Schools and hobbyists who teach control need a two-wheel self-balancing robot chassis: a rolling base with driven wheels and wheel sensing, sold as a kit. The buyer adds the controller, tilt sensor, motor driver and battery on top. It runs on dry indoor floors, crosses cable covers and ramps, and falls over often while its controller is being tuned. Pupils press boards onto it by hand. Kits are stored in shallow trays.

The maker is a small kit firm with an assembly room. It can buy from plastics, rubber, foundry, forging, sheet-metal, machining, gear, printing, electronics and coating suppliers, and from motor and fastener catalogues.

| Target | Value |
|---|---|
| Volume | 3,000 a year |
| Payload on top | 1 kg |
| Level speed with payload | at least 0.9 m/s |
| Ramp with payload | 1 in 5 |
| Peak torque at each wheel | 0.44 N m |
| Supply | 12 V for drive, 5 V for sensing |
| Wheel travel reading | steps of 1 mm or finer, with direction |
| Size: across wheels, fore and aft, height | at most 205 x 75 x 80 mm |
| Clear height under the body | at least 15 mm, also at 30° lean |
| Mass without payload | at most 600 g |
| Hand load, middle of the top | 100 N, no lasting bend |
| Controller board | M3 stand-offs on 58 x 49 mm |
| Battery strap | 20 mm wide |
| Wheel exchange | model-car wheels: 12 mm hexagon, M4 centre screw |
| Works cost | 45 euros, tools included |

**Design reasoning**

**What the wheels must deliver**

At the limits the robot weighs 1.6 kg, or 15.7 N. A 1 in 5 ramp takes 15.7 × 0.196 = 3.1 N. On a wheel of 33.5 mm radius that is 52 N mm a side. One wheel turn covers 210 mm, so 0.9 m/s needs 257 rpm.

A 12 V brushed motor of the 520 size runs at 11,000 rpm free and about 8,800 rpm loaded. The ratio follows:

| Ratio | Loaded speed | Rated torque | Peak torque | Verdict |
|---|---|---|---|---|
| 20:1 | 1.5 m/s | 65 N mm | 0.29 N m | peak too low |
| 30:1 | 1.03 m/s | 98 N mm | 0.44 N m | taken |
| 50:1 | 0.62 m/s | 163 N mm | 0.73 N m | too slow |

At 30:1 the rotor's inertia matters. About 19 g at 8 mm radius, times 30² and divided by 33.5², acts like 1 kg at each wheel. Rated thrust, 2 × 98 / 33.5 = 5.9 N, then accelerates 3.6 kg at 1.6 m/s². By acceleration alone, that holds a steady lean of about 9°. Larger leans use the peak torque for moments.

**Fitting two motors on one wheel line**

| Layout | At the limits | Verdict |
|---|---|---|
| Gearmotors tail to tail under a deck | each reaches 52.4 mm inward from its face; 184 mm across the wheels | taken |
| Motors side by side | two 37 mm bodies fill 74 of 75 mm, and each wheel lies 18.5 mm off its motor's axis | needs a further drive stage |
| Motors in the hubs | short, but each needs an electronic three-phase drive | works against the cost aim |

A deck below the motors would sit lower, but the motors would cover it. Above them it stays free for boards, with its top at 70.5 mm.

The bracket reaches 19 mm below the motor axis. With the wheel on that axis, only 14.5 mm would stay clear. An output shaft 7 mm below it raises this to 21.5 mm, and 20.4 mm remains at 30° lean.

**Carrying a hand on the deck**

A 100 N push in the middle puts 50 N on each wheel, 79 mm out. The deck sees 3,950 N mm. At its middle, slots and holes leave 36.6 mm of the 60 mm width. At 2 mm thick that gives 162 MPa, against about 240 MPa yield for 6061-T6. At 1.5 mm it would be 288 MPa.

Each bracket leg takes 50 × 23.6 = 1,180 N mm. The upper screw holes and the end of the slot for the output boss leave 27 mm of width, so 1.5 mm steel sees up to 115 MPa. A 1 mm leg could reach 259 MPa, above the 235 MPa yield.

One folded channel would save screws. But with one gearmotor in place, 58.6 mm is left between its legs, and the second needs 73.4 mm with its shaft. Two L-brackets let each drive be built on the bench.

**Thirty to one inside 37 mm**

Three spur stages of module 0.5 give 27/9 × 40/12 × 36/12 = 30. Spur gears also give the 7 mm offset. At peak torque the last mesh carries 440 / 9 = 49 N over 4.6 mm of shared width. With a form factor of 0.25 the 12-tooth pinion sees 85 MPa.

The compound gears turn in grease on hardened 2.5 mm pins, held in the housing and located in the rear plate. The face carries six M3 threads on a 31 mm circle, as common 37 mm gearmotors do, so a complete bought unit remains possible.

The output shaft runs in one oil-filled 6 x 8 x 10 bush. Two ball bearings would have less play, but the cost aim decides for the bush. The 50 N load puts 50 × 28.3 / 10 = 141 N on its outer end. Bending at the shaft's clip groove is 50 × 17.5 / 12.3 = 71 MPa, against at least 340 MPa yield for C45.

**Reading travel and direction**

A disc with 13 pole pairs on the rotor's tail passes two Hall latches. They give 390 pulses a wheel turn, or 0.54 mm of travel each. The latches sit 90° apart, which is 3¼ pole pairs, so the two signals also show direction.

A six-way socket carries motor and sensor lines. The leads go up through a 23 x 11 mm slot in the deck, which passes their plugs.

**A wheel that buyers can change**

A steel coupling turns the 6 mm D-shaft into the 12 mm hexagon with its M4 thread. The tyre's beads are pinched in grooves of the rim, without glue. A sponge liner supports the tread.

**Materials and processes at 3,000 sets**

| Piece | Material | Process and what it asks |
|---|---|---|
| Deck | aluminium 6061-T6 | laser-cut, countersunk, anodised; stays flat |
| Brackets | mild steel S235 | stamped, bent, painted; one shape for both sides |
| Gear housing, rear plate | zinc | die-cast with draft; seats and threads cut in one set-up |
| Motor pinion | brass C360 | turned, hobbed |
| Stage pinions | 42CrMo4 | turned, hobbed; knurled spigot |
| Larger gears | sintered steel | pressed straight through, bore reamed |
| Output shaft | C45 | turned, milled, hardened, ground |
| Sleeve, coupling | 11SMnPb30 | turned, nickel plated |
| Encoder board | FR4 | etched, soldered |
| Rim | ABS | injection-moulded; slides for the grooves; metallised, lacquered |
| Tyre | natural rubber | moulded with tread segments |
| Liner | foam | cut from tube |

Motors, magnet discs, latches, sockets, bushes, pins, clips, shims, screws and nuts are bought. So are the leads and the latches' pull-up resistors, which aren't drawn.

**Building and opening it**

1. Press the pinion on the motor. Fit the encoder board and glue on the disc. Screw on the rear plate.
2. Press sleeve, bush and pins into the housing. Insert the shaft with its gear and shim, and clip it.
3. Add the compound gears and grease, then close the housing with three long screws.
4. Screw each drive to its bracket. Stretch each tyre, with its liner inside, over its rim.
5. Screw one bracket under the deck and fit its coupling and wheel, then do the same on the other side.

A wheel comes off with one screw. A drive comes out downwards with its bracket and wheel once its lead is unplugged and its four deck screws are removed. The bracket covers the housing screws, so it must come off before the gearbox is opened.

**Check against the brief**

| Target | Verdict |
|---|---|
| Volume | processes chosen for 3,000 sets |
| Payload 1 kg | deck and brackets met, by the 100 N case; balancing to be tested |
| Speed | met: 1.03 m/s at rated torque |
| Ramp | 52 N mm needed, 98 rated; open until that rating is measured. Cable covers: height to be asked, crossing to be tested |
| Peak torque | 0.44 N m by motor rating; grip of pressed gears and tyre beads to be tested |
| Supply | met: 12 V and 5 V |
| Travel reading | met: 0.54 mm, with direction |
| Size | met: 184.1 x 67 x 70.5 mm |
| Clear height | met: 21.5 mm level, 20.4 mm at 30° |
| Mass | about 500 g estimated; to be weighed |
| Hand load | deck, brackets and shaft met; rim spokes and the sleeve's 4 mm press seat in the zinc to be tested |
| Board and strap | met: 58 x 49 mm pattern; slots with 20 mm straight length |
| Wheel exchange | met: 12 mm hexagon, M4 |
| Cost | not costed; identical drives and brackets, the plain bush and catalogue motors serve it; parts, tools and assembly must be quoted before release |

Weak spots still open:

- The socket is rated 3 A and a stalled motor draws 3.2 A. The socket bears that for moments only, so buyers must still be asked for a driver that holds reversals to 3.2 A and cuts out after a fall.
- Rated output of 3.0 W from 12 V × 0.36 A means 70% overall efficiency. That is high for this drive and must be measured. Scaled from stall, 0.36 A gives only 0.36 / 3.2 × 440 = 50 N mm; if that proves true, a motor with more continuous torque is needed.
- Three meshes leave play at the wheel, estimated at 1°, or 0.6 mm of travel that the encoder misses. If balancing trials suffer from it, the gears need less backlash.
- The bare deck's edge reaches the floor only after about 95° of lean, so tall boards land first. They need a guard, which isn't in the model yet, and then fall tests.
- The encoder is open to dust; a cover has still to be designed.

design.py (build123d, millimetres) builds the pieces and their assembly, and ends with product, the parts list, where each made piece names the folder of its shop programs. Its other words: bodies: what moves as one, the first standing still; joins: how the copies of a body hold; joints: a tree, each at 0 in the pose drawn; couples: gears, screws, belts and cables; rolls: how it runs on the floor; order: each copy with the way it comes from, and how far; show: about six seconds of the product at work; along: threaded on before the wire is fixed; carries: the load of its use; yearly: how many are made in a year; spec: the ratings, loads, sizes and flows of such a product; drives: what moves each axis; tools: tool points with their payload; balances: it walks, flies, swims or balances; tolerances: datums, sizes and fits that matter, by piece. Part 1 of 2:

FILE: design.py
"""Two-wheel self-balancing robot chassis: a deck, two brackets, two 30:1 gearmotors with Hall encoders, two wheels."""
import functools
from math import acos, atan2, cos, degrees, hypot, pi, radians, sin, tan

from build123d import *


# Chassis: x along the axle, z up
WIDTH, HEIGHT = 184.1, 70.5
TYRE_D, TYRE_W, TREAD = 65, 26, 1  # the tread blocks stand on the nominal diameter
AXLE_Z = TYRE_D / 2 + TREAD
WHEEL_X = (WIDTH - TYRE_W) / 2
OFFSET = 7  # the output shaft lies this far under the motor's axis
MOTOR_Z = AXLE_Z + OFFSET
FACE_X = 55.5  # gearbox face
M3_CLEAR = 3.4

# Deck
DECK_L, DECK_W, DECK_T, DECK_R = 118, 60, 2, 1
DECK_HOLE = 3.2  # ISO 273, fine, for M3 stand-offs
OVER_FOOT_AT = (-44, 18.2)  # this pair of board holes lies over the left bracket's foot
DECK_HOLES = [(-56, 27.5), (-23.3, 27.5), (23.3, 27.5), (56, 27.5), (43.6, 25.5), (14, 24.5), OVER_FOOT_AT, (0, 17)]  # each at +y and -y
BOARD_SLOT_AT, BOARD_SLOT_L = (OVER_FOOT_AT[0], 24.5), 5  # with the holes at x = 14: the 58 x 49 pattern of a Raspberry Pi
STRAP_SLOT_Y, STRAP_SLOT_L, STRAP_SLOT_W = 25.3, 23, 3
CABLE_SLOT_L, CABLE_SLOT_W = 23, 11
FOOT_HOLE_X, FOOT_PITCH = 37, (24, 30)
SINK_D, DECK_HEAD_D, DECK_HEAD_H, DECK_SCREW_L = 6.3, 5.5, 1.65, 8  # ISO 7046 M3 in its ISO 15065 countersink

# Bracket
BRACKET_T, BRACKET_W, BRACKET_H, FOOT_L, FOOT_R, BEND_R = 1.5, 40, 47, 39, 3, 1.5
BRACKET_TOP = HEIGHT - DECK_T - MOTOR_Z
SLEEVE_SLOT_W = 13
NOTCH_FROM_LEG, NOTCH_R = FACE_X + OVER_FOOT_AT[0], 0.8  # a notch in each edge of the foot lets an M3 stand-off through the deck

# Gearbox: z along the axle toward the wheel, 0 at the face, y up
BOX_D, HOUSING_L, PLATE_L = 37, 18, 4
FACE_T, ROOM_D = 4, 34.6
DRAFT_OUT, DRAFT_IN, CAST_FILLET = 0.7, 1, 0.4  # the cup tapers to leave its die
MOUNT_PCD, MOUNT_N = 31, 6  # face of a 37 mm gearmotor: 6 x M3 on 31
TIE_R = 15.6  # 15.8 would leave too thin a wall beside the heads on the drafted cup
TIE_ANGLES, TIE_CLEAR, TIE_HEAD_D, TIE_SEAT, LOBE_D = (90, 210, 330), 2.3, 4.1, 3, 4
RECESS_D, RECESS_PAD_D, RECESS_DEPTH = 26, 16, 1.5
PLATE_WEB, PILOT_D, BOSS_D, MOTOR_CLEAR = 2.4, 8, 4.6, 2.7  # the web keeps the plate screws' tips off the motor's coils
PIN_D, PIN_L, PIN_TOP = 2.5, 20, -1.6
PIN_TIGHT_D, PIN_SLIP_D = PIN_D - 0.02, PIN_D + 0.02  # reamed for the m6 pins in housing and plate
GEAR_BORE = PIN_D + 0.07  # runs with 0.06 of play on the m6 pin once its wheel is pressed on
SLEEVE_D, SLEEVE_OUT, SEAT_D, SLEEVE_IN, SLEEVE_TIGHT = 12, 6, 10, 4.7, 0.03
BEARING_D, BEARING_L, BEARING_TIGHT, SLEEVE_MOUTH_D = 8, 10, 0.02, 6.4  # a stock 6 x 8 x 10 bush stops on the sleeve's lip
SHAFT_D, SHAFT_PLAY, SHAFT_OUT, FLAT_L, FLAT_AF = 6, 0.03, 21, 12, 5.5  # 6 mm D-shaft, 5.5 over the flat
KNURL_D, KNURL_TIGHT = 5, 0.02  # a gear's seat is turned under its bore and knurled up: only the crests grip, and they bed in
KNURL_BAND = [0, 0.015]  # of the size over the crests
GROOVE_D, GROOVE_W, GROOVE_Z = 5, 0.75, SLEEVE_OUT + 0.05  # for a DIN 6799 5 clip
CLIP_D, CLIP_T, CLIP_MOUTH = 11, 0.7, 4.1
SHIM_D, SHIM_T = 12, 0.2  # DIN 988; 0.1, 0.2 or 0.3 is chosen to leave the shaft 0.1 to 0.3 of end play
LEAD_IN = 0.3

# Gear train: 27/9 x 40/12 x 36/12 = 30
MODULE, PRESSURE_ANGLE, BACKLASH = 0.5, 20, 0.04
PINION_N, FIRST_N, SECOND_N, OUTPUT_N, SMALL_N = 9, 27, 40, 36, 12
PINION_SHIFT, SMALL_SHIFT = 0.4, 0.3  # each wheel has its pinion's shift taken off
PINION_D, PINION_L, PINION_Z = 5.8, 4, -18.8
FIRST_Z, SECOND_Z = -17.8, -13.9  # lower faces of the two compound gears
WHEEL_W, STAGE_L, SPIGOT_D = 3, 8.5, 4.5  # each is a wheel pressed on the spigot of a pinion
OUTPUT_Z, OUTPUT_W = -10, 5
END_PLAY = 0.2
SECOND_SWING = 64  # direction of the second pin from the output shaft
RATIOS = (FIRST_N / PINION_N, SECOND_N / SMALL_N, OUTPUT_N / SMALL_N)
CENTRES = [MODULE * n / 2 for n in (PINION_N + FIRST_N, SMALL_N + SECOND_N, SMALL_N + OUTPUT_N)]

# Motor, size 520: z from the can's front toward the encoder, x toward the socket
CAN_D, CAN_L, CAN_WALL, FLUX_RING_L, FLUX_RING_T = 33, 18.5, 1, 15, 0.15
CAN_R = CAN_D / 2 - FLUX_RING_T
CAP_L = 3.2
PILOT_L = 2
CAP_BOSS_D, CAP_SEAT_D, CAP_FLOOR = 7, 9, (19.5, 20.4)
DENT_ANGLE, DENT_W, DENT_L, DENT_DEEP = 225, 2, 1, 0.5  # struck into the can at the magnet's end
LUG_ANGLES, LUG_W, LUG_L = (65, 175, 315), 2, 1.5  # uneven: the cap fits one way only
MOTOR_CLOCK = 162
MOTOR_SCREW_R, MOTOR_SCREW_ANGLES = 8.5, (77, 257)  # the heads lie between the first wheel and the second pin's boss
ROTOR_SHAFT_D, BUSH_D, BUSH_L, BUSH_Z = 2, 5, 2.5, (-1.5, 20.5)
ROTOR_TIGHT = 0.02  # of the pinion on the shaft
CORE_D, CORE_Z, CORE_L, POLE_W, INSULATOR_T, POLES = 23, 4.6, 8, 3.6, 0.6, 3
SPACER_L = CORE_Z - BUSH_Z[0] - BUSH_L - END_PLAY
MAGNET_Z, MAGNET_L, MAGNET_ARC, AIR_GAP = 2.5, 12.2, 130, 0.4
COMMUTATOR_D, COMMUTATOR_Z, COMMUTATOR_L, BAR_GAP = 5.5, 16, 3.3, 8
BRUSH_Z, BRUSH_W, BRUSH_L = 16.7, 2, 2.2
TAG_Y, TAG_W, TAG_T, TAG_END, TAG_EYE = 11.5, 2, 0.4, 27.5, 0.9

# Encoder: z from the can's front, as for the motor
BOARD_D, BOARD_T, BOARD_BORE, TAG_HOLE = 33, 1.6, CAP_BOSS_D + 0.3, 2.3
BOARD_GAP = 1  # the board stands off the cap's rim, which leaves 0.5 under the socket's tails
BOARD_Z = CAN_L + CAP_L + BOARD_GAP
DISC_D, DISC_T, DISC_Z = 14, 4.7, 25.2
DISC_PLAY = 0.04  # ferrite bears no press fit: the disc is glued on, flush with the shaft's end
SOCKET_X, SOCKET_WAYS, SOCKET_PITCH, SOCKET_HOLE = 9, 6, 2.5, 0.95  # JST XH, side entry
SOCKET_W, SOCKET_DEEP, SOCKET_H, SOCKET_MOUTH, SOCKET_TAIL = 17.4, 7, 6.1, 7.6, 3.4
HALL_R, HALL_ANGLES, HALL_PITCH, HALL_HOLE = 8.5, (135, 225), 1.27, 0.75  # 90 degrees are 3 1/4 of the 13 pole pairs
HALL_FACE = 0.95  # from the leads to the marked face, which stands 0.55 off the disc
PULL_UP_R, PULL_UP_PITCH, PULL_UP_HOLE = 13.3, 7.62, 0.7
LEAD_L = BOARD_T + 0.8  # wire leads are cropped after soldering

# Coupling: the 12 mm hexagon drive of model-car wheels
COUPLING_D, COUPLING_L, HEX_AF, HEX_L, COUPLING_BORE_L = 11.5, 18, 12, 6, 13.5
COUPLING_Z = SHAFT_OUT - COUPLING_BORE_L
SET_SCREW_Z, SET_SCREW_ANGLES = 6, (0, 90)

# Wheel: z = 0 in its middle plane, +z outward
RIM_W, LIP_D, LIP_T, BEAD_SEAT_D, BARREL_D = 25.4, 53, 1.5, 50, 47
BEAD_W, BEAD_PINCH, RIB_D, RIB_T = 2, 0.4, 52.4, 0.8  # lip and rib pinch the bead, which carries the torque
RIB_RAMP = 1.7  # the bead rides up this from the middle of the rim, and drops into a groove whose mouth is wider than itself
HUB_D, HUB_FLOOR, HEX_DEEP, HEX_PLAY, M4_CLEAR = 17, 2, 5, 0.2, 4.3
HUB_Z = FACE_X + COUPLING_Z + COUPLING_L - WHEEL_X  # the coupling's end bears here
SPOKES, SPOKE_W, SPOKE_DEEP = 12, (2.5, 3.6), 3.2  # widths at hub and lip, before the draft
WINDOW_R, WINDOW_CORNER = (9.3, 22.6), 0.7
SPOKE_FRONT = [(7.5, 2.8), (15.5, 8.6), (24, 12)]  # radius, z
TYRE_STRETCH = 1.2  # the bead is moulded this much under the rim's diameter
TREAD_N, SIPE_W, TYRE_CLOCK = 24, 0.8, (9, 1)
TREAD_BLOCK = [(-4.2, 4.2), (-6.7, 1.4), (-5.8, -3.8), (1.2, -3.8), (1.2, -0.5), (-3.2, -0.5)]  # across, along
TREAD_SIPE = [(-5.4, 1), (-4.9, -2.55), (-0.6, -2.55), (-0.6, -1.75), (-4.2, -1.75), (-4.6, 1)]
SHOULDER_IN, SHOULDER_L, SHOULDER_LAG, SHOULDER_CUT = 7.7, 7.6, 2.6, 1.7
LINER_D, LINER_BORE, LINER_W = 63, BEAD_SEAT_D - 1, 14  # stretched over the rim

ON_FLOOR = (Align.CENTER, Align.CENTER, Align.MIN)
HANGING = (Align.CENTER, Align.CENTER, Align.MAX)


def polar(r, angle, centre=(0, 0)):
    return centre[0] + r * cos(radians(angle)), centre[1] + r * sin(radians(angle))


def bearing(a, b):
    """Direction from a to b."""
    return degrees(atan2(b[1] - a[1], b[0] - a[0]))


def meshed(angle, a, teeth, b, other):
    """Angle of the gear at b whose gaps take the teeth of the gear at a."""
    return bearing(a, b) + 180 + 180 / other + (bearing(a, b) - angle) * teeth / other


MOTOR_AT, OUTPUT_AT = (0, 0), (0, -OFFSET)
SECOND_AT = polar(CENTRES[2], SECOND_SWING, OUTPUT_AT)
SECOND_R = hypot(*SECOND_AT)
FIRST_AT = polar(CENTRES[0], bearing(MOTOR_AT, SECOND_AT) + degrees(acos((CENTRES[0] ** 2 + SECOND_R ** 2 - CENTRES[1] ** 2) / (2 * CENTRES[0] * SECOND_R))))
SECOND_TURN = meshed(0, OUTPUT_AT, OUTPUT_N, SECOND_AT, SMALL_N)
FIRST_TURN = meshed(SECOND_TURN, SECOND_AT, SECOND_N, FIRST_AT, SMALL_N)
PINION_TURN = meshed(FIRST_TURN, FIRST_AT, FIRST_N, MOTOR_AT, PINION_N)
MOUNT_HOLES = [polar(MOUNT_PCD / 2, 360 / MOUNT_N * k) for k in range(MOUNT_N)]
TIE_HOLES = [polar(TIE_R, a) for a in TIE_ANGLES]
MOTOR_HOLES = [polar(MOTOR_SCREW_R, a) for a in MOTOR_SCREW_ANGLES]
CAN_HOLES = [polar(MOTOR_SCREW_R, MOTOR_CLOCK - a) for a in MOTOR_SCREW_ANGLES]
DECK_HOLES_ALL = [(x, s * y) for x, y in DECK_HOLES for s in (1, -1)]
DECK_SCREWS = [(s * (FOOT_HOLE_X + i * FOOT_PITCH[0] / 2), j * FOOT_PITCH[1] / 2) for s in (1, -1) for i in (1, -1) for j in (1, -1)]
DECK_SLOTS = [((0, 0), CABLE_SLOT_L, CABLE_SLOT_W, 0),  # middle, length, width, angle
              *[((0, s * STRAP_SLOT_Y), STRAP_SLOT_L, STRAP_SLOT_W, 0) for s in (1, -1)],
              *[((BOARD_SLOT_AT[0], s * BOARD_SLOT_AT[1]), BOARD_SLOT_L, DECK_HOLE, 90) for s in (1, -1)]]
SOCKET_PINS = [(k - (SOCKET_WAYS - 1) / 2) * SOCKET_PITCH for k in range(SOCKET_WAYS)]


def turned(*points):
    """Adds the solid that a half section of (radius, z) sweeps about Z."""
    with BuildSketch(Plane.XZ) as section:
        Polygon(*points, align=None)
    revolve(section.sketch, Axis.Z)


# ---------------------------------------------------------------- frame

def make_deck():
    with BuildPart() as deck:
        with BuildSketch():
            RectangleRounded(DECK_L, DECK_W, DECK_R)
            with Locations(*DECK_HOLES_ALL):
                Circle(DECK_HOLE / 2, mode=Mode.SUBTRACT)
            for at, length, width, angle in DECK_SLOTS:
                with Locations(at):
                    SlotOverall(length, width, rotation=angle, mode=Mode.SUBTRACT)
        extrude(amount=DECK_T)
        with Locations(*[(x, y, DECK_T) for x, y in DECK_SCREWS]):
            CounterSinkHole(M3_CLEAR / 2, SINK_D / 2, counter_sink_angle=90)
    return deck.part


def make_bracket():
    """The leg lies on z = 0 about the motor's axis; the foot points to -z."""
    bend_y, round_y = BRACKET_TOP - BRACKET_T - BEND_R, BRACKET_TOP - BRACKET_H + BRACKET_W / 2
    with BuildPart() as bracket:
        with BuildSketch():
            with Locations((0, round_y)):
                Circle(BRACKET_W / 2)
                Rectangle(BRACKET_W, bend_y - round_y, align=(Align.CENTER, Align.MIN))
            SlotCenterToCenter(2 * OFFSET, SLEEVE_SLOT_W, rotation=90, mode=Mode.SUBTRACT)
            with Locations(*MOUNT_HOLES):
                Circle(M3_CLEAR / 2, mode=Mode.SUBTRACT)
        extrude(amount=BRACKET_T)
        with BuildSketch(Plane.XZ.offset(-bend_y)):
            Rectangle(BRACKET_W, BRACKET_T, align=(Align.CENTER, Align.MIN))
        revolve(axis=Axis((0, bend_y, -BEND_R), (-1, 0, 0)), revolution_arc=90)
        with BuildSketch(Plane.XZ.offset(-BRACKET_TOP)) as foot:
            with Locations((0, -BEND_R)):
                Rectangle(BRACKET_W, FOOT_L - BRACKET_T - BEND_R, align=(Align.CENTER, Align.MAX))
            fillet(foot.vertices().group_by(Axis.Y)[0], FOOT_R)
            with Locations(*[(s * BRACKET_W / 2, -NOTCH_FROM_LEG) for s in (1, -1)]):
                SlotCenterToCenter(BRACKET_W - 2 * OVER_FOOT_AT[1], M3_CLEAR, mode=Mode.SUBTRACT)
            fillet([v for v in foot.vertices() if abs(v.X) > BRACKET_W / 2 - 0.01 and abs(v.Y + NOTCH_FROM_LEG) < M3_CLEAR], NOTCH_R)
            with Locations((0, FOOT_HOLE_X - FACE_X)), GridLocations(FOOT_PITCH[1], FOOT_PITCH[0], 2, 2):
                Circle(M3_CLEAR / 2, mode=Mode.SUBTRACT)
        extrude(amount=BRACKET_T)
    return bracket.part


# ---------------------------------------------------------------- gearbox

def gear_room():
    """The room for the gears at the seam, with a lobe for each long screw."""
    with BuildSketch() as room:
        Circle(ROOM_D / 2)
        with PolarLocations(TIE_R + LOBE_D / 2, len(TIE_ANGLES), TIE_ANGLES[0]):
            SlotCenterToCenter(LOBE_D, LOBE_D, mode=Mode.SUBTRACT)
        fillet([v for v in room.vertices() if hypot(v.X, v.Y) > ROOM_D / 2 - 0.01 and v.X < ROOM_D / 2 - 0.01], 1)
    return room.sketch


def housing_casting():
    """The cup as it leaves the die: face at z = 0, seam at -HOUSING_L."""
    with BuildPart() as recess:
        Cone(RECESS_D / 2 - 0.15, RECESS_D / 2, RECESS_DEPTH, rotation=(0, 0, -90), align=HANGING)
        with Locations(OUTPUT_AT):
            Cone(RECESS_PAD_D / 2 + 0.15, RECESS_PAD_D / 2, RECESS_DEPTH, rotation=(0, 0, -90), align=HANGING, mode=Mode.SUBTRACT)
        fillet(recess.edges().filter_by(lambda e: e.length < 2 * RECESS_DEPTH), 1.2)
    with BuildPart() as cup:
        Cone(BOX_D / 2, BOX_D / 2 - HOUSING_L * tan(radians(DRAFT_OUT)), HOUSING_L, align=HANGING)
        extrude(Plane.XY.offset(-HOUSING_L) * gear_room(), HOUSING_L - FACE_T, dir=(0, 0, 1), taper=DRAFT_IN, mode=Mode.SUBTRACT)
        for at, top in ((FIRST_AT, FIRST_Z + STAGE_L), (SECOND_AT, SECOND_Z + STAGE_L)):
            with BuildSketch(Plane.XY.offset(top + END_PLAY)), Locations(at):
                Circle(BOSS_D / 2)
            extrude(amount=-FACE_T - top - END_PLAY, taper=-2 * DRAFT_IN)
        fillet(cup.edges().filter_by(lambda e: all(abs((e @ t).Z + FACE_T) < 0.001 for t in (0, 0.5))), CAST_FILLET)
        add(recess.part, mode=Mode.SUBTRACT)
        with Locations(OUTPUT_AT):
            Cone(SEAT_D / 2 - 0.5, SEAT_D / 2 - 0.35, FACE_T, align=HANGING, mode=Mode.SUBTRACT)
    return cup.part


def make_gear_housing():
    casting = housing_casting()
    with BuildPart() as housing:
        add(casting)
        with Locations(OUTPUT_AT):
            CounterSinkHole(SEAT_D / 2, SEAT_D / 2 + LEAD_IN, FACE_T, 90)
        with Locations(*MOUNT_HOLES):
            CounterSinkHole(1.5, 1.7, FACE_T, 90)
        with Locations(*TIE_HOLES):
            CounterBoreHole(TIE_CLEAR / 2, TIE_HEAD_D / 2, TIE_SEAT)
        with Locations(*[(x, y, -RECESS_DEPTH) for x, y in (FIRST_AT, SECOND_AT)]):
            CounterSinkHole(PIN_TIGHT_D / 2, PIN_D / 2 + LEAD_IN, HOUSING_L, 90)
    return housing.part


def plate_bosses():
    """Place and height of the bosses that the compound gears run on."""
    return [(at, z - END_PLAY + HOUSING_L + PLATE_L) for at, z in ((FIRST_AT, FIRST_Z), (SECOND_AT, SECOND_Z))]


def plate_casting():
    """The shallow dish as it leaves the die: motor side at z = 0, seam at PLATE_L."""
    with BuildPart() as dish:
        Cone(BOX_D / 2 - PLATE_L * tan(radians(DRAFT_IN)), BOX_D / 2, PLATE_L, align=ON_FLOOR)
        chamfer(dish.edges().filter_by(GeomType.CIRCLE).sort_by(Axis.Z)[0], LEAD_IN)
        extrude(Plane.XY.offset(PLATE_L) * gear_room(), PLATE_L - PLATE_WEB, dir=(0, 0, -1), taper=4 * DRAFT_IN, mode=Mode.SUBTRACT)
        for at, top in plate_bosses():
            with BuildSketch(Plane.XY.offset(PLATE_WEB)), Locations(at):
                Circle(BOSS_D / 2)
            extrude(amount=top - PLATE_WEB, taper=2 * DRAFT_IN)
        fillet(dish.edges().filter_by(lambda e: all(abs((e @ t).Z - PLATE_WEB) < 0.001 for t in (0, 0.5))), CAST_FILLET)
        Cone(PILOT_D / 2 - 0.5, PILOT_D / 2 - 0.35, PLATE_WEB, align=ON_FLOOR, mode=Mode.SUBTRACT)
    return dish.part


def make_rear_plate():
    casting = plate_casting()
    with BuildPart() as plate:
        add(casting)
        Cylinder(PILOT_D / 2, PLATE_WEB, align=ON_FLOOR, mode=Mode.SUBTRACT)
        with Locations(*MOTOR_HOLES):
            Hole(MOTOR_CLEAR / 2)
        with Locations(*TIE_HOLES):
            Hole(1)
        with Locations(*[(x, y, top) for (x, y), top in plate_bosses()]):
            CounterSinkHole(PIN_SLIP_D / 2, PIN_D / 2 + LEAD_IN, counter_sink_angle=90)
    return plate.part


def spur(teeth, shift, tip=None):
    """Involute outline with a tooth on +x; each flank is the arc through three points of its involute."""
    pitch, alpha = MODULE * teeth / 2, radians(PRESSURE_ANGLE)
    base, root, tip = pitch * cos(alpha), pitch - MODULE * (1.25 - shift), tip or pitch + MODULE * (1 + shift)
    thick = MODULE * (pi / 2 + 2 * shift * tan(alpha)) - BACKLASH

    def half(r):
        roll = acos(min(base / r, 1))
        return degrees(thick / (2 * pitch) + tan(alpha) - alpha - tan(roll) + roll)

    start = max(base, root)
    flank = (start, (start + tip) / 2, tip)
    with BuildLine() as tooth:
        for side in (-1, 1):
            ThreePointArc(*[polar(r, side * half(r)) for r in flank])
            if root < base:
                Line(polar(root, side * half(base)), polar(base, side * half(base)))
        RadiusArc(polar(tip, half(tip)), polar(tip, -half(tip)), tip)
        RadiusArc(polar(root, 360 / teeth - half(start)), polar(root, half(start)), root)
    return Face(Wire([edge.rotate(Axis.Z, 360 / teeth * k) for k in range(teeth) for edge in tooth.edges()]))


FIRST_WHEEL = (FIRST_N, -PINION_SHIFT, WHEEL_W, SPIGOT_D)  # teeth, shift, width, bore
SECOND_WHEEL = (SECOND_N, -SMALL_SHIFT, WHEEL_W, SPIGOT_D)
OUTPUT_WHEEL = (OUTPUT_N, -SMALL_SHIFT, OUTPUT_W, KNURL_D)


def gear_wheel(teeth, shift, width, bore):
    outline = spur(teeth, shift)
    with BuildPart() as wheel:
        extrude(outline, width, dir=(0, 0, 1))
        with Locations((0, 0, width)):
            CounterSinkHole(bore / 2, bore / 2 + LEAD_IN, width, 90)
    return wheel.part


def make_first_wheel():
    return gear_wheel(*FIRST_WHEEL)


def make_second_wheel():
    return gear_wheel(*SECOND_WHEEL)


def make_output_gear():
    return gear_wheel(*OUTPUT_WHEEL)


def make_stage_pinion():
    """Turns in grease on a gear pin and carries its wheel on a knurled spigot."""
    outline, spigot = spur(SMALL_N, SMALL_SHIFT), (SPIGOT_D + KNURL_TIGHT) / 2
    with BuildPart() as pinion:
        turned((0, 0), (spigot - LEAD_IN, 0), (spigot, LEAD_IN), (spigot, WHEEL_W), (0, WHEEL_W))
        extrude(Pos(0, 0, WHEEL_W) * outline, STAGE_L - WHEEL_W, dir=(0, 0, 1))
        with Locations((0, 0, STAGE_L)):
            CounterSinkHole(GEAR_BORE / 2, PIN_D / 2 + LEAD_IN, STAGE_L, 90)
    return pinion.part


def make_pinion():
    teeth = spur(PINION_N, PINION_SHIFT, PINION_D / 2)
    with BuildPart() as pinion:
        extrude(teeth, PINION_L, dir=(0, 0, 1))
        with Locations(Rot(180, 0, 0)):
            CounterSinkHole(ROTOR_SHAFT_D / 2, ROTOR_SHAFT_D / 2 + LEAD_IN, counter_sink_angle=90)
    return pinion.part


def make_sleeve():
    """The boss on the gearbox face, which holds the output bush; its shoulder lies at z = 0."""
    bore, mouth, seat, boss, lip = BEARING_D / 2, SLEEVE_MOUTH_D / 2, (SEAT_D + SLEEVE_TIGHT) / 2, SLEEVE_D / 2, BEARING_L - SLEEVE_IN
    with BuildPart() as sleeve:
        turned((bore, LEAD_IN - SLEEVE_IN), (bore + LEAD_IN, -SLEEVE_IN), (seat - LEAD_IN, -SLEEVE_IN), (seat, LEAD_IN - SLEEVE_IN), (seat, 0), (boss, 0),
               (boss, SLEEVE_OUT - LEAD_IN), (boss - LEAD_IN, SLEEVE_OUT), (mouth, SLEEVE_OUT), (mouth, lip), (bore, lip))
    return sleeve.part


def make_output_bush():
    """Oil-filled bronze, as fitted: it is pressed in on a sizing mandrel, which leaves its bore at 6 H7."""
    with BuildPart() as bush:
        Cylinder((BEARING_D + BEARING_TIGHT) / 2, BEARING_L, align=ON_FLOOR)
        Hole(SHAFT_D / 2)
        chamfer(bush.edges().filter_by(GeomType.CIRCLE), LEAD_IN)
    return bush.part


def make_output_shaft():
    """z = 0 at the gearbox face; the flat looks to +x, and the gear's seat is knurled."""
    r, seat, shoulder = (SHAFT_D - SHAFT_PLAY) / 2, (KNURL_D + KNURL_TIGHT) / 2, OUTPUT_Z + OUTPUT_W
    with BuildPart() as shaft:
        turned((0, OUTPUT_Z), (seat - LEAD_IN, OUTPUT_Z), (seat, OUTPUT_Z + LEAD_IN), (seat, shoulder), (r, shoulder),
               (r, GROOVE_Z), (GROOVE_D / 2, GROOVE_Z), (GROOVE_D / 2, GROOVE_Z + GROOVE_W), (r, GROOVE_Z + GROOVE_W),
               (r, SHAFT_OUT - LEAD_IN), (r - LEAD_IN, SHAFT_OUT), (0, SHAFT_OUT))
        with Locations((FLAT_AF - SHAFT_D / 2, 0, SHAFT_OUT)):
            Box(1, SHAFT_D, FLAT_L, align=(Align.MIN, Align.CENTER, Align.MAX), mode=Mode.SUBTRACT)
    return shaft.part


# ---------------------------------------------------------------- motor, a bought unit

def make_motor_can():
    with BuildPart() as can:
        Cylinder(CAN_R, CAN_L, align=ON_FLOOR)
        fillet(can.edges().filter_by(GeomType.CIRCLE).sort_by(Axis.Z)[0], 1.2)
        with Locations((0, 0, 1.2)):
            Cylinder(CAN_D / 2, FLUX_RING_L - 1.2, align=ON_FLOOR)
        with Locations((0, 0, CAN_WALL)):
            Cylinder(CAN_R - CAN_WALL, CAN_L, align=ON_FLOOR, mode=Mode.SUBTRACT)
        Cylinder(PILOT_D / 2 - 0.02, PILOT_L, align=HANGING)
        chamfer(can.edges().filter_by(GeomType.CIRCLE).sort_by(Axis.Z)[0], 0.5)
        with Locations(*CAN_HOLES):
            Cylinder(2, 2 * CAN_WALL, align=ON_FLOOR)
            Hole(1.25)
        Hole(ROTOR_SHAFT_D / 2 + 0.5)
        with Locations((0, 0, BUSH_Z[0])):
            Cylinder(BUSH_D / 2, BUSH_L, align=ON_FLOOR, mode=Mode.SUBTRACT)
        with Locations(*[Rot(0, 0, a) * Pos(CAN_R, 0, CAN_L) for a in LUG_ANGLES]):
            Box(4 * CAN_WALL, LUG_W, LUG_L, align=HANGING, mode=Mode.SUBTRACT)
        with Locations(Rot(0, 0, DENT_ANGLE) * Pos(CAN_D / 2, 0, MAGNET_Z)):
            Box(2 * DENT_DEEP, DENT_W, DENT_L, mode=Mode.SUBTRACT)
    return can.part


def make_end_cap():
    inside = CAN_R - CAN_WALL
    with BuildPart() as cap:
        with Locations((0, 0, CAN_L)):
            Cylinder(CAN_R, CAP_L, align=ON_FLOOR)
            Cylinder(inside, LUG_L, align=HANGING)
        with BuildSketch(Plane.XY.offset(CAN_L)):
            with Locations(*[Rot(0, 0, a) * Pos(CAN_R, 0) for a in LUG_ANGLES]):
                Rectangle(4 * CAN_WALL, LUG_W)
            Circle(CAN_R, mode=Mode.INTERSECT)
        extrude(amount=-LUG_L)
        with Locations((0, 0, CAP_FLOOR[0])):
            Cylinder(inside - 1, CAP_L, align=HANGING, mode=Mode.SUBTRACT)  # room for the brushes
        with Locations((0, 0, CAP_FLOOR[1])):
            Cylinder(inside - 0.2, CAP_L, align=ON_FLOOR, mode=Mode.SUBTRACT)  # room for the board's leads
            Cylinder(CAP_BOSS_D / 2, BOARD_Z + BOARD_T - CAP_FLOOR[1], align=ON_FLOOR)
            Cylinder(CAP_SEAT_D / 2, BOARD_Z - CAP_FLOOR[1], align=ON_FLOOR)  # the board lies on this shoulder and on the tags' posts
        with Locations((0, TAG_Y, CAP_FLOOR[1]), (0, -TAG_Y, CAP_FLOOR[1])):
            Box(TAG_W + 2, TAG_T + 2, BOARD_Z - CAP_FLOOR[1], align=ON_FLOOR)
            Box(TAG_W, TAG_T, 2 * CAP_L, mode=Mode.SUBTRACT)
        Hole(ROTOR_SHAFT_D / 2 + 0.5)
        with Locations((0, 0, BUSH_Z[1] + BUSH_L)):
            Cylinder(BUSH_D / 2, 2 * BUSH_L, align=HANGING, mode=Mode.SUBTRACT)
    return cap.part


def ring(outer, inner, length):
    with BuildPart() as part:
        Cylinder(outer / 2, length, align=ON_FLOOR)
        Hole(inner / 2)
    return part.part


def make_rotor_bush():
    return ring(BUSH_D, ROTOR_SHAFT_D + 0.03, BUSH_L)


def make_field_magnet():
    with BuildPart() as magnet:
        with BuildSketch(Plane.XZ):
            with Locations((CORE_D / 2 + AIR_GAP, MAGNET_Z)):
                Rectangle(CAN_R - CAN_WALL - CORE_D / 2 - AIR_GAP, MAGNET_L, align=Align.MIN)
        revolve(axis=Axis.Z, revolution_arc=MAGNET_ARC)
    return magnet.part


def make_brush_arm():
    """Solder tag and leaf spring in one strip."""
    back, leaf = COMMUTATOR_D / 2 + BRUSH_L, 0.2
    with BuildPart() as arm:
        with BuildSketch(Plane.XZ.offset(-TAG_Y)), Locations((0, TAG_END - TAG_W / 2)):
            Circle(TAG_W / 2)
            Rectangle(TAG_W, TAG_END - TAG_W / 2 - BRUSH_Z, align=(Align.CENTER, Align.MAX))
            Circle(TAG_EYE / 2, mode=Mode.SUBTRACT)
        extrude(amount=TAG_T / 2, both=True)
        with BuildSketch(Plane.XY.offset(BRUSH_Z)):
            Polygon((0, TAG_Y), (0, TAG_Y - leaf), (back - 2, TAG_Y - leaf), (back, TAG_Y - 2 - leaf), (back, -BRUSH_W),
                    (back + leaf, -BRUSH_W), (back + leaf, TAG_Y - 2.1), (back - 1.9, TAG_Y), align=None)
        extrude(amount=BRUSH_W, dir=(0, 0, 1))
    return arm.part


def make_carbon_brush():
    with BuildPart() as brush:
        with BuildSketch(Plane.XY.offset(BRUSH_Z)):
            Rectangle(COMMUTATOR_D / 2 + BRUSH_L, BRUSH_W, align=(Align.MIN, Align.CENTER))
            Circle(COMMUTATOR_D / 2 + 0.02, mode=Mode.SUBTRACT)
        extrude(amount=BRUSH_W)
    return brush.part


def make_rotor_shaft():
    """The front end is knurled for the pinion."""
    front, back = -(PINION_Z + PINION_L + HOUSING_L + PLATE_L), DISC_Z + DISC_T
    r, knurl = ROTOR_SHAFT_D / 2, (ROTOR_SHAFT_D + ROTOR_TIGHT) / 2
    with BuildPart() as shaft:
        turned((0, front), (r - 0.2, front), (knurl, front + 0.2), (knurl, front + PINION_L), (r, front + PINION_L + 0.2), (r, back - 0.2), (r - 0.2, back), (0, back))
    return shaft.part


def lamination():
    """Three poles with their shoes."""
    with BuildSketch() as sheet:
        Circle(CORE_D / 2)
        Circle(CORE_D / 2 - 1.8, mode=Mode.SUBTRACT)
        with PolarLocations(CORE_D / 2, POLES, 180 / POLES):
            Rectangle(6, 2.4, mode=Mode.SUBTRACT)
        with PolarLocations(CORE_D / 4 - 0.5, POLES):
            Rectangle(CORE_D / 2 - 1, POLE_W)
        Circle(3.2)
        Circle(ROTOR_SHAFT_D / 2, mode=Mode.SUBTRACT)
    return sheet.sketch


def make_rotor_core():
    sheet = lamination()
    with BuildPart() as core:
        extrude(sheet, CORE_L, dir=(0, 0, 1))
    return core.part


def make_core_insulator():
    """End plate of the core, with the spacer that takes the rotor's thrust."""
    sheet = lamination()
    with BuildPart() as insulator:
        extrude(sheet, INSULATOR_T, dir=(0, 0, 1))
        Cylinder(2, SPACER_L, align=ON_FLOOR)
        Hole(ROTOR_SHAFT_D / 2)
    return insulator.part


def make_rotor_coil():
    window = CORE_L + 2 * INSULATOR_T
    with BuildPart() as coil:
        with BuildSketch(Plane.YZ.offset(3.6)), Locations((0, CORE_Z + CORE_L / 2)):
            RectangleRounded(POLE_W + 6, window + 3.2, 3)
            Rectangle(POLE_W, window, mode=Mode.SUBTRACT)
        extrude(amount=4.7)
    return coil.part


def make_commutator_hub():
    spacer, flange, end = CORE_Z + CORE_L + SPACER_L, COMMUTATOR_Z - 1, BUSH_Z[1] - END_PLAY
    with BuildPart() as hub:
        turned((2, flange), (4, flange), (4, COMMUTATOR_Z), (COMMUTATOR_D / 2 - 0.5, COMMUTATOR_Z), (COMMUTATOR_D / 2 - 0.5, COMMUTATOR_Z + COMMUTATOR_L),
               (1.8, COMMUTATOR_Z + COMMUTATOR_L), (1.8, end), (ROTOR_SHAFT_D / 2, end), (ROTOR_SHAFT_D / 2, spacer), (2, spacer))
    return hub.part


def make_commutator_bar():
    with BuildPart() as bar:
        with BuildSketch(Plane.XZ):
            with Locations((COMMUTATOR_D / 2 - 0.5, COMMUTATOR_Z)):
                Rectangle(0.5, COMMUTATOR_L, align=Align.MIN)
        revolve(axis=Axis.Z, revolution_arc=360 / POLES - BAR_GAP)
    return bar.part


# ---------------------------------------------------------------- encoder

def make_encoder_board():
    with BuildPart() as board:
        with BuildSketch():
            Circle(BOARD_D / 2)
            Circle(BOARD_BORE / 2, mode=Mode.SUBTRACT)
            with Locations((0, TAG_Y), (0, -TAG_Y)):
                Circle(TAG_HOLE / 2, mode=Mode.SUBTRACT)
            with Locations(*[(SOCKET_X, y) for y in SOCKET_PINS]):
                Circle(SOCKET_HOLE / 2, mode=Mode.SUBTRACT)
            with Locations(*[Rot(0, 0, a) * Pos(HALL_R, 0) for a in HALL_ANGLES]), GridLocations(0, HALL_PITCH, 1, 3):
                Circle(HALL_HOLE / 2, mode=Mode.SUBTRACT)
            with Locations(*[Rot(0, 0, a) * Pos(PULL_UP_R, 0) for a in HALL_ANGLES]), GridLocations(0, PULL_UP_PITCH, 1, 2):
                Circle(PULL_UP_HOLE / 2, mode=Mode.SUBTRACT)
        extrude(amount=BOARD_T)
    return board.part


def make_socket():
    """JST S6B-XH-A-1: the pins' row at x = 0, the mouth toward +x, z = 0 on the board."""
    pin, wall, pin_z = 0.64, 0.8, 3.7
    with BuildPart() as socket:
        with Locations((SOCKET_MOUTH, 0, 0)):
            Box(SOCKET_DEEP, SOCKET_W, SOCKET_H, align=(Align.MAX, Align.CENTER, Align.MIN))
        with Locations((SOCKET_MOUTH, 0, wall)):
            Box(SOCKET_DEEP - 1.8, SOCKET_W - 2 * wall, SOCKET_H - 2 * wall, align=(Align.MAX, Align.CENTER, Align.MIN), mode=Mode.SUBTRACT)
        with Locations(*[(SOCKET_MOUTH, y, SOCKET_H) for y in (SOCKET_PINS[0], SOCKET_PINS[-1])]):
            Box(3.5, 1.5, wall, align=(Align.MAX, Align.CENTER, Align.MAX), mode=Mode.SUBTRACT)  # keyways of the plug
        with Locations(*[(-pin / 2, y, pin_z) for y in SOCKET_PINS]):
            Box(SOCKET_MOUTH - 0.5, pin, pin, align=(Align.MIN, Align.CENTER, Align.MAX))
            Box(pin, pin, pin_z + SOCKET_TAIL, align=(Align.MIN, Align.CENTER, Align.MAX))
    return socket.part


def make_hall_latch():
    """TO-92S, standing with its marked face to -x, toward the disc; from +y its leads are supply, ground, output. z = 0 on the board."""
    stand = 2
    with BuildPart() as latch:
        with BuildSketch(Plane.XY.offset(stand)) as body:
            with Locations((-HALL_FACE, 0)):
                Rectangle(1.5, 4, align=(Align.MIN, Align.CENTER))
            chamfer(body.vertices().group_by(Axis.X)[0], 0.7)
        extrude(amount=3)
        with Locations((0, 0, stand)), GridLocations(0, HALL_PITCH, 1, 3):
            Box(0.4, 0.5, stand + LEAD_L, align=HANGING)
    return latch.part


def make_magnet_disc():
    with BuildPart() as disc:
        Cylinder(DISC_D / 2, DISC_T, align=ON_FLOOR)
        chamfer(disc.edges().filter_by(GeomType.CIRCLE), LEAD_IN)
        with Locations(Rot(180, 0, 0)):
            CounterSinkHole((ROTOR_SHAFT_D + DISC_PLAY) / 2, ROTOR_SHAFT_D / 2 + LEAD_IN, counter_sink_angle=90)
    return disc.part


# ---------------------------------------------------------------- wheel

def make_coupling():
    corner, hex_z = HEX_AF / 2 / cos(radians(30)), COUPLING_L - HEX_L
    with BuildPart() as coupling:
        turned((SHAFT_D / 2 + LEAD_IN, 0), (COUPLING_D / 2 - LEAD_IN, 0), (COUPLING_D / 2, LEAD_IN), (COUPLING_D / 2, hex_z), (corner + 0.1, hex_z),
               (corner + 0.1, COUPLING_L - 1.1), (corner - 1, COUPLING_L), (2, COUPLING_L), (2, COUPLING_BORE_L), (SHAFT_D / 2, COUPLING_BORE_L), (SHAFT_D / 2, LEAD_IN))
        with BuildSketch():
            RegularPolygon(corner, 6)
        extrude(amount=COUPLING_L, mode=Mode.INTERSECT)
        with Locations(*[Rot(0, 0, a) * Pos(0, 0, SET_SCREW_Z) * Rot(0, 90, 0) for a in SET_SCREW_ANGLES]):
            Cylinder(1.5, COUPLING_D, align=ON_FLOOR, mode=Mode.SUBTRACT)
    return coupling.part


SPOKE_BACK = [(r, z - SPOKE_DEEP) for r, z in SPOKE_FRONT]


def make_rim():
    side, seat, lip, bore = RIM_W / 2, BEAD_SEAT_D / 2, LIP_D / 2, BARREL_D / 2
    bead = side - LIP_T
    rib = bead - BEAD_W + BEAD_PINCH
    half = [(bore, side), (lip - LEAD_IN, side), (lip, side - LEAD_IN), (lip, bead + 0.1 + LEAD_IN), (lip - LEAD_IN, bead + 0.1), (seat, bead), (seat, rib),
            (RIB_D / 2 - LEAD_IN, rib - 0.1), (RIB_D / 2, rib - 0.1 - LEAD_IN), (RIB_D / 2, rib - RIB_T), (seat, rib - RIB_T - RIB_RAMP)]
    mouth, face = HUB_Z - HEX_DEEP, HUB_Z + HUB_FLOOR
    with BuildPart() as window:
        with BuildSketch(Plane.XY.offset(mouth)) as gap:
            inner, outer = [[polar(r, turn * (180 / SPOKES - degrees(w / 2 / r))) for turn in (-1, 1)] for r, w in zip(WINDOW_R, SPOKE_W)]
            with BuildLine():
                Polyline(outer[1], inner[1], inner[0], outer[0])
                RadiusArc(outer[1], outer[0], WINDOW_R[1])
            make_face()
            fillet(gap.vertices(), WINDOW_CORNER)
        extrude(amount=side - mouth, dir=(0, 0, 1), taper=-DRAFT_IN)
    with BuildPart() as rim:
        with BuildSketch(Plane.XZ):
            with BuildLine():
                ThreePointArc(*SPOKE_FRONT)
                ThreePointArc(*SPOKE_BACK)
                Line(SPOKE_FRONT[0], SPOKE_BACK[0])
                Line(SPOKE_FRONT[-1], SPOKE_BACK[-1])
            make_face()
        revolve(axis=Axis.Z)
        with PolarLocations(0, SPOKES, 180 / SPOKES):
            add(window.part, mode=Mode.SUBTRACT)
        turned(*half, *[(r, -z) for r, z in reversed(half)], (bore - 0.25, SPOKE_BACK[-1][1] - 0.5))
        turned((M4_CLEAR / 2, face), (HUB_D / 2 - 0.1, face), (HUB_D / 2, SPOKE_BACK[0][1] + 1.2), (HUB_D / 2 - 0.1, mouth), (M4_CLEAR / 2, mouth))
        with BuildSketch(Plane.XY.offset(HUB_Z)):
            RegularPolygon((HEX_AF + HEX_PLAY) / 2, 6, major_radius=False)
        extrude(amount=-HEX_DEEP, taper=-DRAFT_OUT, mode=Mode.SUBTRACT)
        chamfer(rim.faces().filter_by(Plane.XY).filter_by_position(Axis.Z, mouth - 0.01, mouth + 0.01)[0].inner_wires()[0].edges(), LEAD_IN)
    return rim.part


def sector(start, end, z0, z1, mode):
    """A prism through the tread between two radial planes, which lie start and end along the tyre from +x."""
    angles = [degrees(along / AXLE_Z) for along in (start, end)]
    with BuildSketch(Plane.XY.offset(z0)) as fan:
        Polygon(polar(LIP_D / 2, angles[0]), polar(AXLE_Z + 2, angles[0]), polar(AXLE_Z + 2, angles[1]), polar(LIP_D / 2, angles[1]), align=None)
    extrude(fan.sketch, z1 - z0, dir=(0, 0, 1), mode=mode)


TREAD_PLANE = Plane((TYRE_D / 2 - 2, 0, 0), x_dir=(0, 0, 1), z_dir=(1, 0, 0))


def middle_block():
    """A hooked block with its L-shaped sipe."""
    with BuildPart() as block:
        with BuildSketch(TREAD_PLANE):
            Polygon(*TREAD_BLOCK, align=None)
            Polygon(*TREAD_SIPE, align=None, mode=Mode.SUBTRACT)
        extrude(amount=2 + 2 * TREAD, dir=(1, 0, 0))
        Cylinder(AXLE_Z, TYRE_W, rotation=(0, 0, 180), mode=Mode.INTERSECT)
    return block.part


def shoulder_block():
    """A block that runs over the shoulder, with a C-shaped sipe and a notch."""
    side, half, sipe = TYRE_W / 2, SHOULDER_L / 2, SHOULDER_L / 2 - 1.1
    with BuildPart() as block:
        with BuildSketch(Plane.XZ):
            with BuildLine():
                Polyline((AXLE_Z - 0.6, 10.6), (AXLE_Z - 0.1, SHOULDER_IN), (AXLE_Z - 4, SHOULDER_IN), (AXLE_Z - 4, side - 0.9), (AXLE_Z - 2.9, side - 0.1))
                RadiusArc((AXLE_Z - 2.9, side - 0.1), (AXLE_Z - 0.6, 10.6), 2.8)
            make_face()
        revolve(axis=Axis.Z, revolution_arc=degrees(SHOULDER_L / AXLE_Z))
        sector(half - sipe, half + sipe, SHOULDER_IN + 1, SHOULDER_IN + 1 + SIPE_W, Mode.SUBTRACT)
        for start in (half - sipe, half + sipe - SIPE_W):
            sector(start, start + SIPE_W, SHOULDER_IN + 1, side - 1.3, Mode.SUBTRACT)
        sector(half - SIPE_W / 2, half + SIPE_W / 2, side - 2.2, side, Mode.SUBTRACT)
        for along in (0, SHOULDER_L):
            with Locations(Rot(0, 0, degrees(along / AXLE_Z)) * Pos(AXLE_Z, 0, SHOULDER_IN) * Rot(45, 0, 0)):
                Box(10, SHOULDER_CUT, SHOULDER_CUT, mode=Mode.SUBTRACT)
    return block.part


def both_sides(points):
    return [[(r, s * z) for r, z in points] for s in (1, -1)]


def tyre_room():
    """Half section of the hollow in the tyre, out to the axis."""
    crown, bead = TYRE_D / 2 - 1.5, RIM_W / 2 - LIP_T - BEAD_W
    with BuildSketch(Plane.XZ) as room:
        with BuildLine():
            Polyline((crown - 0.4, bead), (crown, 7), (crown, -7), (crown - 0.4, -bead))
            for arc in both_sides([(crown - 0.4, bead), (crown - 1.3, bead + 1.4), (crown - 2.8, bead + 1.7)]):
                ThreePointArc(*arc)
            for line in both_sides([(crown - 2.8, bead + 1.7), (LIP_D / 2 + 0.5, bead), (0, bead)]):
                Polyline(*line)
            Line((0, bead), (0, -bead))
        make_face()
    return room.sketch


@functools.cache
def tyre_outside():
    """The tyre as a solid, before it is hollowed."""
    r, side, lip, bead = TYRE_D / 2, TYRE_W / 2, LIP_D / 2 + 0.05, RIM_W / 2 - LIP_T
    middle, shoulder = middle_block(), shoulder_block().rotate(Axis.Z, -degrees((SHOULDER_LAG + SHOULDER_L / 2) / AXLE_Z))
    with BuildPart() as tyre:
        with BuildSketch(Plane.XZ):
            with BuildLine():
                Polyline((r - 0.6, 10.2), (r, 7.2), (r, -7.2), (r - 0.6, -10.2))
                for arc in both_sides([(r - 0.6, 10.2), (r - 1.5, 12), (r - 3.3, side)]):
                    ThreePointArc(*arc)
                for line in both_sides([(r - 3.3, side), (lip, RIM_W / 2), (lip, bead), (0, bead)]):
                    Polyline(*line)
                Line((0, bead), (0, -bead))
            make_face()
        revolve(axis=Axis.Z)
        with PolarLocations(0, TREAD_N), Locations(Rot(0, 0, 0), Rot(180, 0, 0)):
            add([middle, shoulder])
    return tyre.part


def make_tyre():
    outside, room = tyre_outside(), tyre_room()
    with BuildPart() as tyre:
        add(outside)
        revolve(room, Axis.Z, mode=Mode.SUBTRACT)
        Cylinder((BEAD_SEAT_D - TYRE_STRETCH) / 2, TYRE_W, mode=Mode.SUBTRACT)
    return tyre.part


def make_liner():
    return ring(LINER_D, LINER_BORE, LINER_W)


# ---------------------------------------------------------------- standard parts

def cross_recess(top, span):
    """Cuts a Phillips recess down from z = top."""
    with BuildSketch(Plane.XZ) as wing:
        Polygon((-span / 2, top), (-span / 8, top - span / 2), (span / 8, top - span / 2), (span / 2, top), align=None)
    for turn in (0, 90):
        extrude(wing.sketch.rotate(Axis.Z, turn), span / 9, both=True, mode=Mode.SUBTRACT)


def pan_screw(d, length, head_d, head_h):
    """ISO 7045."""
    with BuildPart() as screw:
        Cylinder(head_d / 2, head_h, align=ON_FLOOR)
        fillet(screw.edges().filter_by(GeomType.CIRCLE).sort_by(Axis.Z)[-1], 0.6 * head_h)
        turned((0, 0), (0, -length), (0.38 * d, -length), (d / 2, 0.12 * d - length), (d / 2, 0))
        cross_recess(head_h, d)
    return screw.part


def make_deck_screw():
    """ISO 7046 M3."""
    head = DECK_HEAD_D / 2
    with BuildPart() as screw:
        turned((0, 0), (0, -DECK_SCREW_L), (1.15, -DECK_SCREW_L), (1.5, 0.35 - DECK_SCREW_L), (1.5, -DECK_HEAD_H), (head, head - SINK_D / 2), (head, 0))
        cross_recess(0, 3)
    return screw.part


def make_deck_nut():
    """ISO 4032 M3."""
    with BuildPart() as nut:
        with BuildSketch():
            RegularPolygon(2.75, 6, major_radius=False)
        extrude(amount=2.4)
        Hole(1.5)
    return nut.part


def make_set_screw():
    """ISO 4026 M3 x 3."""
    with BuildPart() as screw:
        turned((0, 0), (0, -3), (1.15, -3), (1.5, -2.65), (1.5, 0))
        with BuildSketch():
            RegularPolygon(0.75, 6, major_radius=False)
        extrude(amount=-1.2, mode=Mode.SUBTRACT)
    return screw.part


def make_gear_pin():
    with BuildPart() as pin:
        Cylinder(PIN_D / 2, PIN_L, align=ON_FLOOR)
        chamfer(pin.edges().filter_by(GeomType.CIRCLE), 0.2)
    return pin.part


def make_clip():
    """DIN 6799 5, open toward +x."""
    with BuildPart() as clip:
        with BuildSketch():
            Circle(CLIP_D / 2)
            Circle(GROOVE_D / 2, mode=Mode.SUBTRACT)
            Rectangle(CLIP_D, CLIP_MOUTH, align=(Align.MIN, Align.CENTER), mode=Mode.SUBTRACT)
        extrude(amount=CLIP_T)
    return clip.part


def make_shim():
    return ring(SHIM_D, SHAFT_D, SHIM_T)

# ---------------------------------------------------------------- places: the right drive first, the left one is turned half a turn

SIDES = {"right": 1, "left": -1}
DRIVES = [Rot(0, 0, 90 - 90 * s) * Location(Plane((FACE_X, 0, MOTOR_Z), x_dir=(0, 1, 0), z_dir=(1, 0, 0))) for s in SIDES.values()]
AXLES = [d * Pos(*OUTPUT_AT) for d in DRIVES]
WHEELS = [a * Pos(0, 0, WHEEL_X - FACE_X) for a in AXLES]
MOTORS = [d * Pos(0, 0, -HOUSING_L - PLATE_L) * Rot(0, 0, MOTOR_CLOCK) * Rot(180, 0, 0) for d in DRIVES]
BOARDS = [m * Pos(0, 0, BOARD_Z) for m in MOTORS]
STAGES = [Pos(*FIRST_AT, FIRST_Z) * Rot(0, 0, FIRST_TURN), Pos(*SECOND_AT, SECOND_Z) * Rot(0, 0, SECOND_TURN)]
SET_SCREW_TIPS = (FLAT_AF - SHAFT_D / 2, (SHAFT_D - SHAFT_PLAY) / 2)

if __name__ == "__main__":
    bracket, housing, plate, sleeve, shaft = make_bracket(), make_gear_housing(), make_rear_plate(), make_sleeve(), make_output_shaft()
    pinion, stage, first, second, output = make_pinion(), make_stage_pinion(), make_first_wheel(), make_second_wheel(), make_output_gear()
    can, cap, bush, magnet, arm, brush = make_motor_can(), make_end_cap(), make_rotor_bush(), make_field_magnet(), make_brush_arm(), make_carbon_brush()
    rotor, core, insulator, coil, hub, bar = make_rotor_shaft(), make_rotor_core(), make_core_insulator(), make_rotor_coil(), make_commutator_hub(), make_commutator_bar()
    board, socket, hall, disc = make_encoder_board(), make_socket(), make_hall_latch(), make_magnet_disc()
    output_bush, coupling, rim, tyre, liner = make_output_bush(), make_coupling(), make_rim(), make_tyre(), make_liner()
    deck_screw, nut, set_screw, pin, clip, shim = make_deck_screw(), make_deck_nut(), make_set_screw(), make_gear_pin(), make_clip(), make_shim()
    motor_screw, tie_screw, plate_screw, wheel_screw = pan_screw(3, 5, 5.6, 2.4), pan_screw(2, 18, 4, 1.6), pan_screw(2.5, 4, 5, 2.1), pan_screw(4, 6, 8, 3.1)
    assembly = Compound(children=[
        Pos(0, 0, HEIGHT - DECK_T) * make_deck(),  # Deck-1
        *[d * bracket for d in DRIVES],  # Bracket
        *[Pos(x, y, HEIGHT) * deck_screw for x, y in DECK_SCREWS],  # Deck screw
        *[Pos(x, y, HEIGHT - DECK_T - BRACKET_T) * Rot(180, 0, 0) * nut for x, y in DECK_SCREWS],  # Deck nut
        *[d * Pos(x, y, BRACKET_T) * motor_screw for d in DRIVES for x, y in MOUNT_HOLES],  # Motor screw
        *[d * housing for d in DRIVES],  # Gear housing
        *[d * Pos(0, 0, -HOUSING_L - PLATE_L) * plate for d in DRIVES],  # Rear plate
        *[d * Pos(x, y, -TIE_SEAT) * tie_screw for d in DRIVES for x, y in TIE_HOLES],  # Housing screw
        *[d * Pos(x, y, PLATE_WEB - HOUSING_L - PLATE_L) * plate_screw for d in DRIVES for x, y in MOTOR_HOLES],  # Plate screw
        *[d * Pos(x, y, PIN_TOP - PIN_L) * pin for d in DRIVES for x, y in (FIRST_AT, SECOND_AT)],  # Gear pin
        *[d * Pos(0, 0, PINION_Z) * Rot(0, 0, PINION_TURN) * pinion for d in DRIVES],  # Pinion
        *[d * place * stage for d in DRIVES for place in STAGES],  # Stage pinion
        *[d * STAGES[0] * first for d in DRIVES],  # First wheel
        *[d * STAGES[1] * second for d in DRIVES],  # Second wheel
        *[a * Pos(0, 0, OUTPUT_Z) * output for a in AXLES],  # Output gear
        *[a * shaft for a in AXLES],  # Output shaft
        *[a * sleeve for a in AXLES],  # Sleeve
        *[a * Pos(0, 0, -SLEEVE_IN) * output_bush for a in AXLES],  # Output bush
        *[a * Pos(0, 0, OUTPUT_Z + OUTPUT_W) * shim for a in AXLES],  # Shim
        *[a * Pos(0, 0, GROOVE_Z + GROOVE_W - CLIP_T) * clip for a in AXLES],  # Clip
        *[m * can for m in MOTORS],  # Motor can
        *[m * cap for m in MOTORS],  # End cap
        *[m * Pos(0, 0, z) * bush for m in MOTORS for z in BUSH_Z],  # Rotor bush
        *[m * Rot(0, 0, a - MAGNET_ARC / 2) * magnet for m in MOTORS for a in (0, 180)],  # Field magnet
        *[m * Rot(0, 0, a) * arm for m in MOTORS for a in (0, 180)],  # Brush arm
        *[m * Rot(0, 0, a) * brush for m in MOTORS for a in (0, 180)],  # Carbon brush
        *[m * rotor for m in MOTORS],  # Rotor shaft
        *[m * Pos(0, 0, CORE_Z) * core for m in MOTORS],  # Rotor core
        *[m * end * insulator for m in MOTORS for end in (Pos(0, 0, CORE_Z) * Rot(180, 0, 0), Pos(0, 0, CORE_Z + CORE_L))],  # Core insulator
        *[m * Rot(0, 0, 360 / POLES * k) * coil for m in MOTORS for k in range(POLES)],  # Rotor coil
        *[m * hub for m in MOTORS],  # Commutator hub
        *[m * Rot(0, 0, 360 / POLES * k + BAR_GAP / 2) * bar for m in MOTORS for k in range(POLES)],  # Commutator bar
        *[b * board for b in BOARDS],  # Encoder board
        *[b * Pos(SOCKET_X, 0, BOARD_T) * socket for b in BOARDS],  # Socket
        *[b * Rot(0, 0, a) * Pos(HALL_R, 0, BOARD_T) * hall for b in BOARDS for a in HALL_ANGLES],  # Hall latch
        *[m * Pos(0, 0, DISC_Z) * disc for m in MOTORS],  # Magnet disc
        *[a * Pos(0, 0, COUPLING_Z) * coupling for a in AXLES],  # Coupling
        *[a * Rot(0, 0, turn) * Pos(tip + 3, 0, COUPLING_Z + SET_SCREW_Z) * Rot(0, 90, 0) * set_screw for a in AXLES for turn, tip in zip(SET_SCREW_ANGLES, SET_SCREW_TIPS)],  # Set screw
        *[w * rim for w in WHEELS],  # Rim
        *[w * Rot(0, 0, turn) * tyre for w, turn in zip(WHEELS, TYRE_CLOCK)],  # Tyre
        *[w * Pos(0, 0, -LINER_W / 2) * liner for w in WHEELS],  # Liner
        *[w * Pos(0, 0, HUB_Z + HUB_FLOOR) * wheel_screw for w in WHEELS],  # Wheel screw
    ])


# ---------------------------------------------------------------- the product

MOTOR = "brushed DC motor 520, 12 V 0.36 A, 3.2 A stalled, 11000 rpm, shaft at both ends"
STATOR = {"Motor can": 1, "End cap": 1, "Rotor bush": 2, "Field magnet": 2, "Brush arm": 2, "Carbon brush": 2}  # copies in one motor
ARMATURE = {"Rotor shaft": 1, "Rotor core": 1, "Core insulator": 2, "Rotor coil": POLES, "Commutator hub": 1, "Commutator bar": POLES}
WHEEL = {"Output gear": 1, "Output shaft": 1, "Shim": 1, "Clip": 1, "Coupling": 1, "Set screw": 2, "Rim": 1, "Tyre": 1, "Liner": 1, "Wheel screw": 1}
COMPOUND = ("first gear", "second gear")
RATED_NM, STALL_NM, RATED_RPM = 0.098, 0.44, 293
PAYLOAD_KG, HAND_N = 1, 100


def copies(n, counts):
    """The copies of drive n, from each piece's count in one drive."""
    return [f"{name}-{(n - 1) * count + k + 1}" for name, count in counts.items() for k in range(count)]


def gears(n):
    """The turning groups of drive n from the motor to the wheel, each from its driven gear to its driving one."""
    return {"rotor": [*copies(n, ARMATURE), f"Magnet disc-{n}", f"Pinion-{n}"],
            "first gear": [f"First wheel-{n}", f"Stage pinion-{2 * n - 1}"],
            "second gear": [f"Second wheel-{n}", f"Stage pinion-{2 * n}"],
            "wheel": copies(n, WHEEL)}


def way(place, x, y, z):
    """A direction of that place, in the chassis."""
    return [round(v, 6) for v in (place * Pos(x, y, z)).position - place.position]


def motor_part(material, finish, grams, **more):
    return {"bought": MOTOR, "material": material, "finish": finish, "grams": grams, **more}


def drive_steps(n):
    """Gearmotor n is built on the bench, greased before it is closed, and screwed to its bracket.

    Pinion and magnet disc each go on while the rotor shaft's other end stands on an anvil. The liner is folded into the tyre,
    and the two are stretched over the rim together.
    """
    drive = DRIVES[n - 1]
    out, back = way(drive, 0, 0, 1), way(drive, 0, 0, -1)

    def put(name, side, travel, count=1):
        return {"put": copies(n, {name: count}), "from": side, "travel": travel}

    return [
        {"group": f"encoder {n}", "steps": [{"put": [f"Encoder board-{n}"]}, put("Socket", back, 10), put("Hall latch", back, 10, 2)]},
        {"group": f"motor {n}", "steps": [
            {"put": copies(n, STATOR | ARMATURE)}, put("Pinion", out, 10), {"put": [f"@encoder {n}"], "from": back, "travel": 15},
            put("Magnet disc", back, 10), put("Rear plate", out, 15), put("Plate screw", out, 15, 2)]},
        *[{"group": f"{name} {n}", "steps": [{"put": gears(n)[name][1:]}, {"put": gears(n)[name][:1], "from": back, "travel": 10}]} for name in COMPOUND],
        {"group": f"spindle {n}", "steps": [{"put": [f"Output shaft-{n}"]}, put("Output gear", back, 10), put("Shim", out, 30)]},
        {"group": f"drive {n}", "steps": [
            {"put": [f"Gear housing-{n}"]}, put("Sleeve", out, 10), put("Output bush", back, 30), put("Gear pin", out, 25, 2),
            {"put": [f"@spindle {n}"], "from": back, "travel": 45}, put("Clip", way(drive, -1, 0, 0), 25),
            *[{"put": [f"@{name} {n}"], "from": back, "travel": 20} for name in reversed(COMPOUND)],
            {"put": [f"@motor {n}"], "from": back, "travel": 15}, put("Housing screw", out, 30, 3),
            put("Bracket", out, 70), put("Motor screw", out, 25, MOUNT_N)]},
        {"group": f"tyre {n}", "steps": [{"put": [f"Tyre-{n}"]}, put("Liner", out, 30)]},
        {"group": f"wheel {n}", "steps": [{"put": [f"Rim-{n}"]}, {"put": [f"@tyre {n}"], "from": out, "travel": 30}]}]


def chassis_steps(n):
    """Drive n goes under the deck and gets its wheel."""
    drive = DRIVES[n - 1]
    out = way(drive, 0, 0, 1)
    return [
        {"put": [f"@drive {n}"], "from": [0, 0, -1], "travel": 30},
        {"put": copies(n, {"Deck screw": 4}), "from": [0, 0, 1], "travel": 15},
        *[{"put": [nut], "path": [[0, 0, -5], [0, y * 2, 0]]} for nut, (x, y) in zip(copies(n, {"Deck nut": 4}), DECK_SCREWS)],
        {"put": [f"Coupling-{n}"], "from": out, "travel": 20},
        *[{"put": [screw], "from": way(drive, *polar(1, turn), 0), "travel": 10} for screw, turn in zip(copies(n, {"Set screw": 2}), SET_SCREW_ANGLES)],
        {"put": [f"@wheel {n}"], "from": out, "travel": 30},
        {"put": [f"Wheel screw-{n}"], "from": out, "travel": 20}]


JOINS = [("Sleeve", 1, "Gear housing", "press"), ("Output bush", 1, "Sleeve", "press"), ("Gear pin", 2, "Gear housing", "press"),
         ("Output gear", 1, "Output shaft", "press"), ("Pinion", 1, "Rotor shaft", "press"), ("Magnet disc", 1, "Rotor shaft", "glue"),
         ("Brush arm", 2, "Encoder board", "solder"), ("Socket", 1, "Encoder board", "solder"), ("Hall latch", 2, "Encoder board", "solder")]
NUMBERS = dict(enumerate(SIDES, 1))
TRAIN = {"wheel": (OUTPUT_AT, OUTPUT_Z), "second gear": (SECOND_AT, SECOND_Z), "first gear": (FIRST_AT, FIRST_Z), "rotor": (MOTOR_AT, PINION_Z)}
MESHES = list(zip(("rotor", *COMPOUND), (*COMPOUND, "wheel"), RATIOS))  # fast group, slow group, ratio
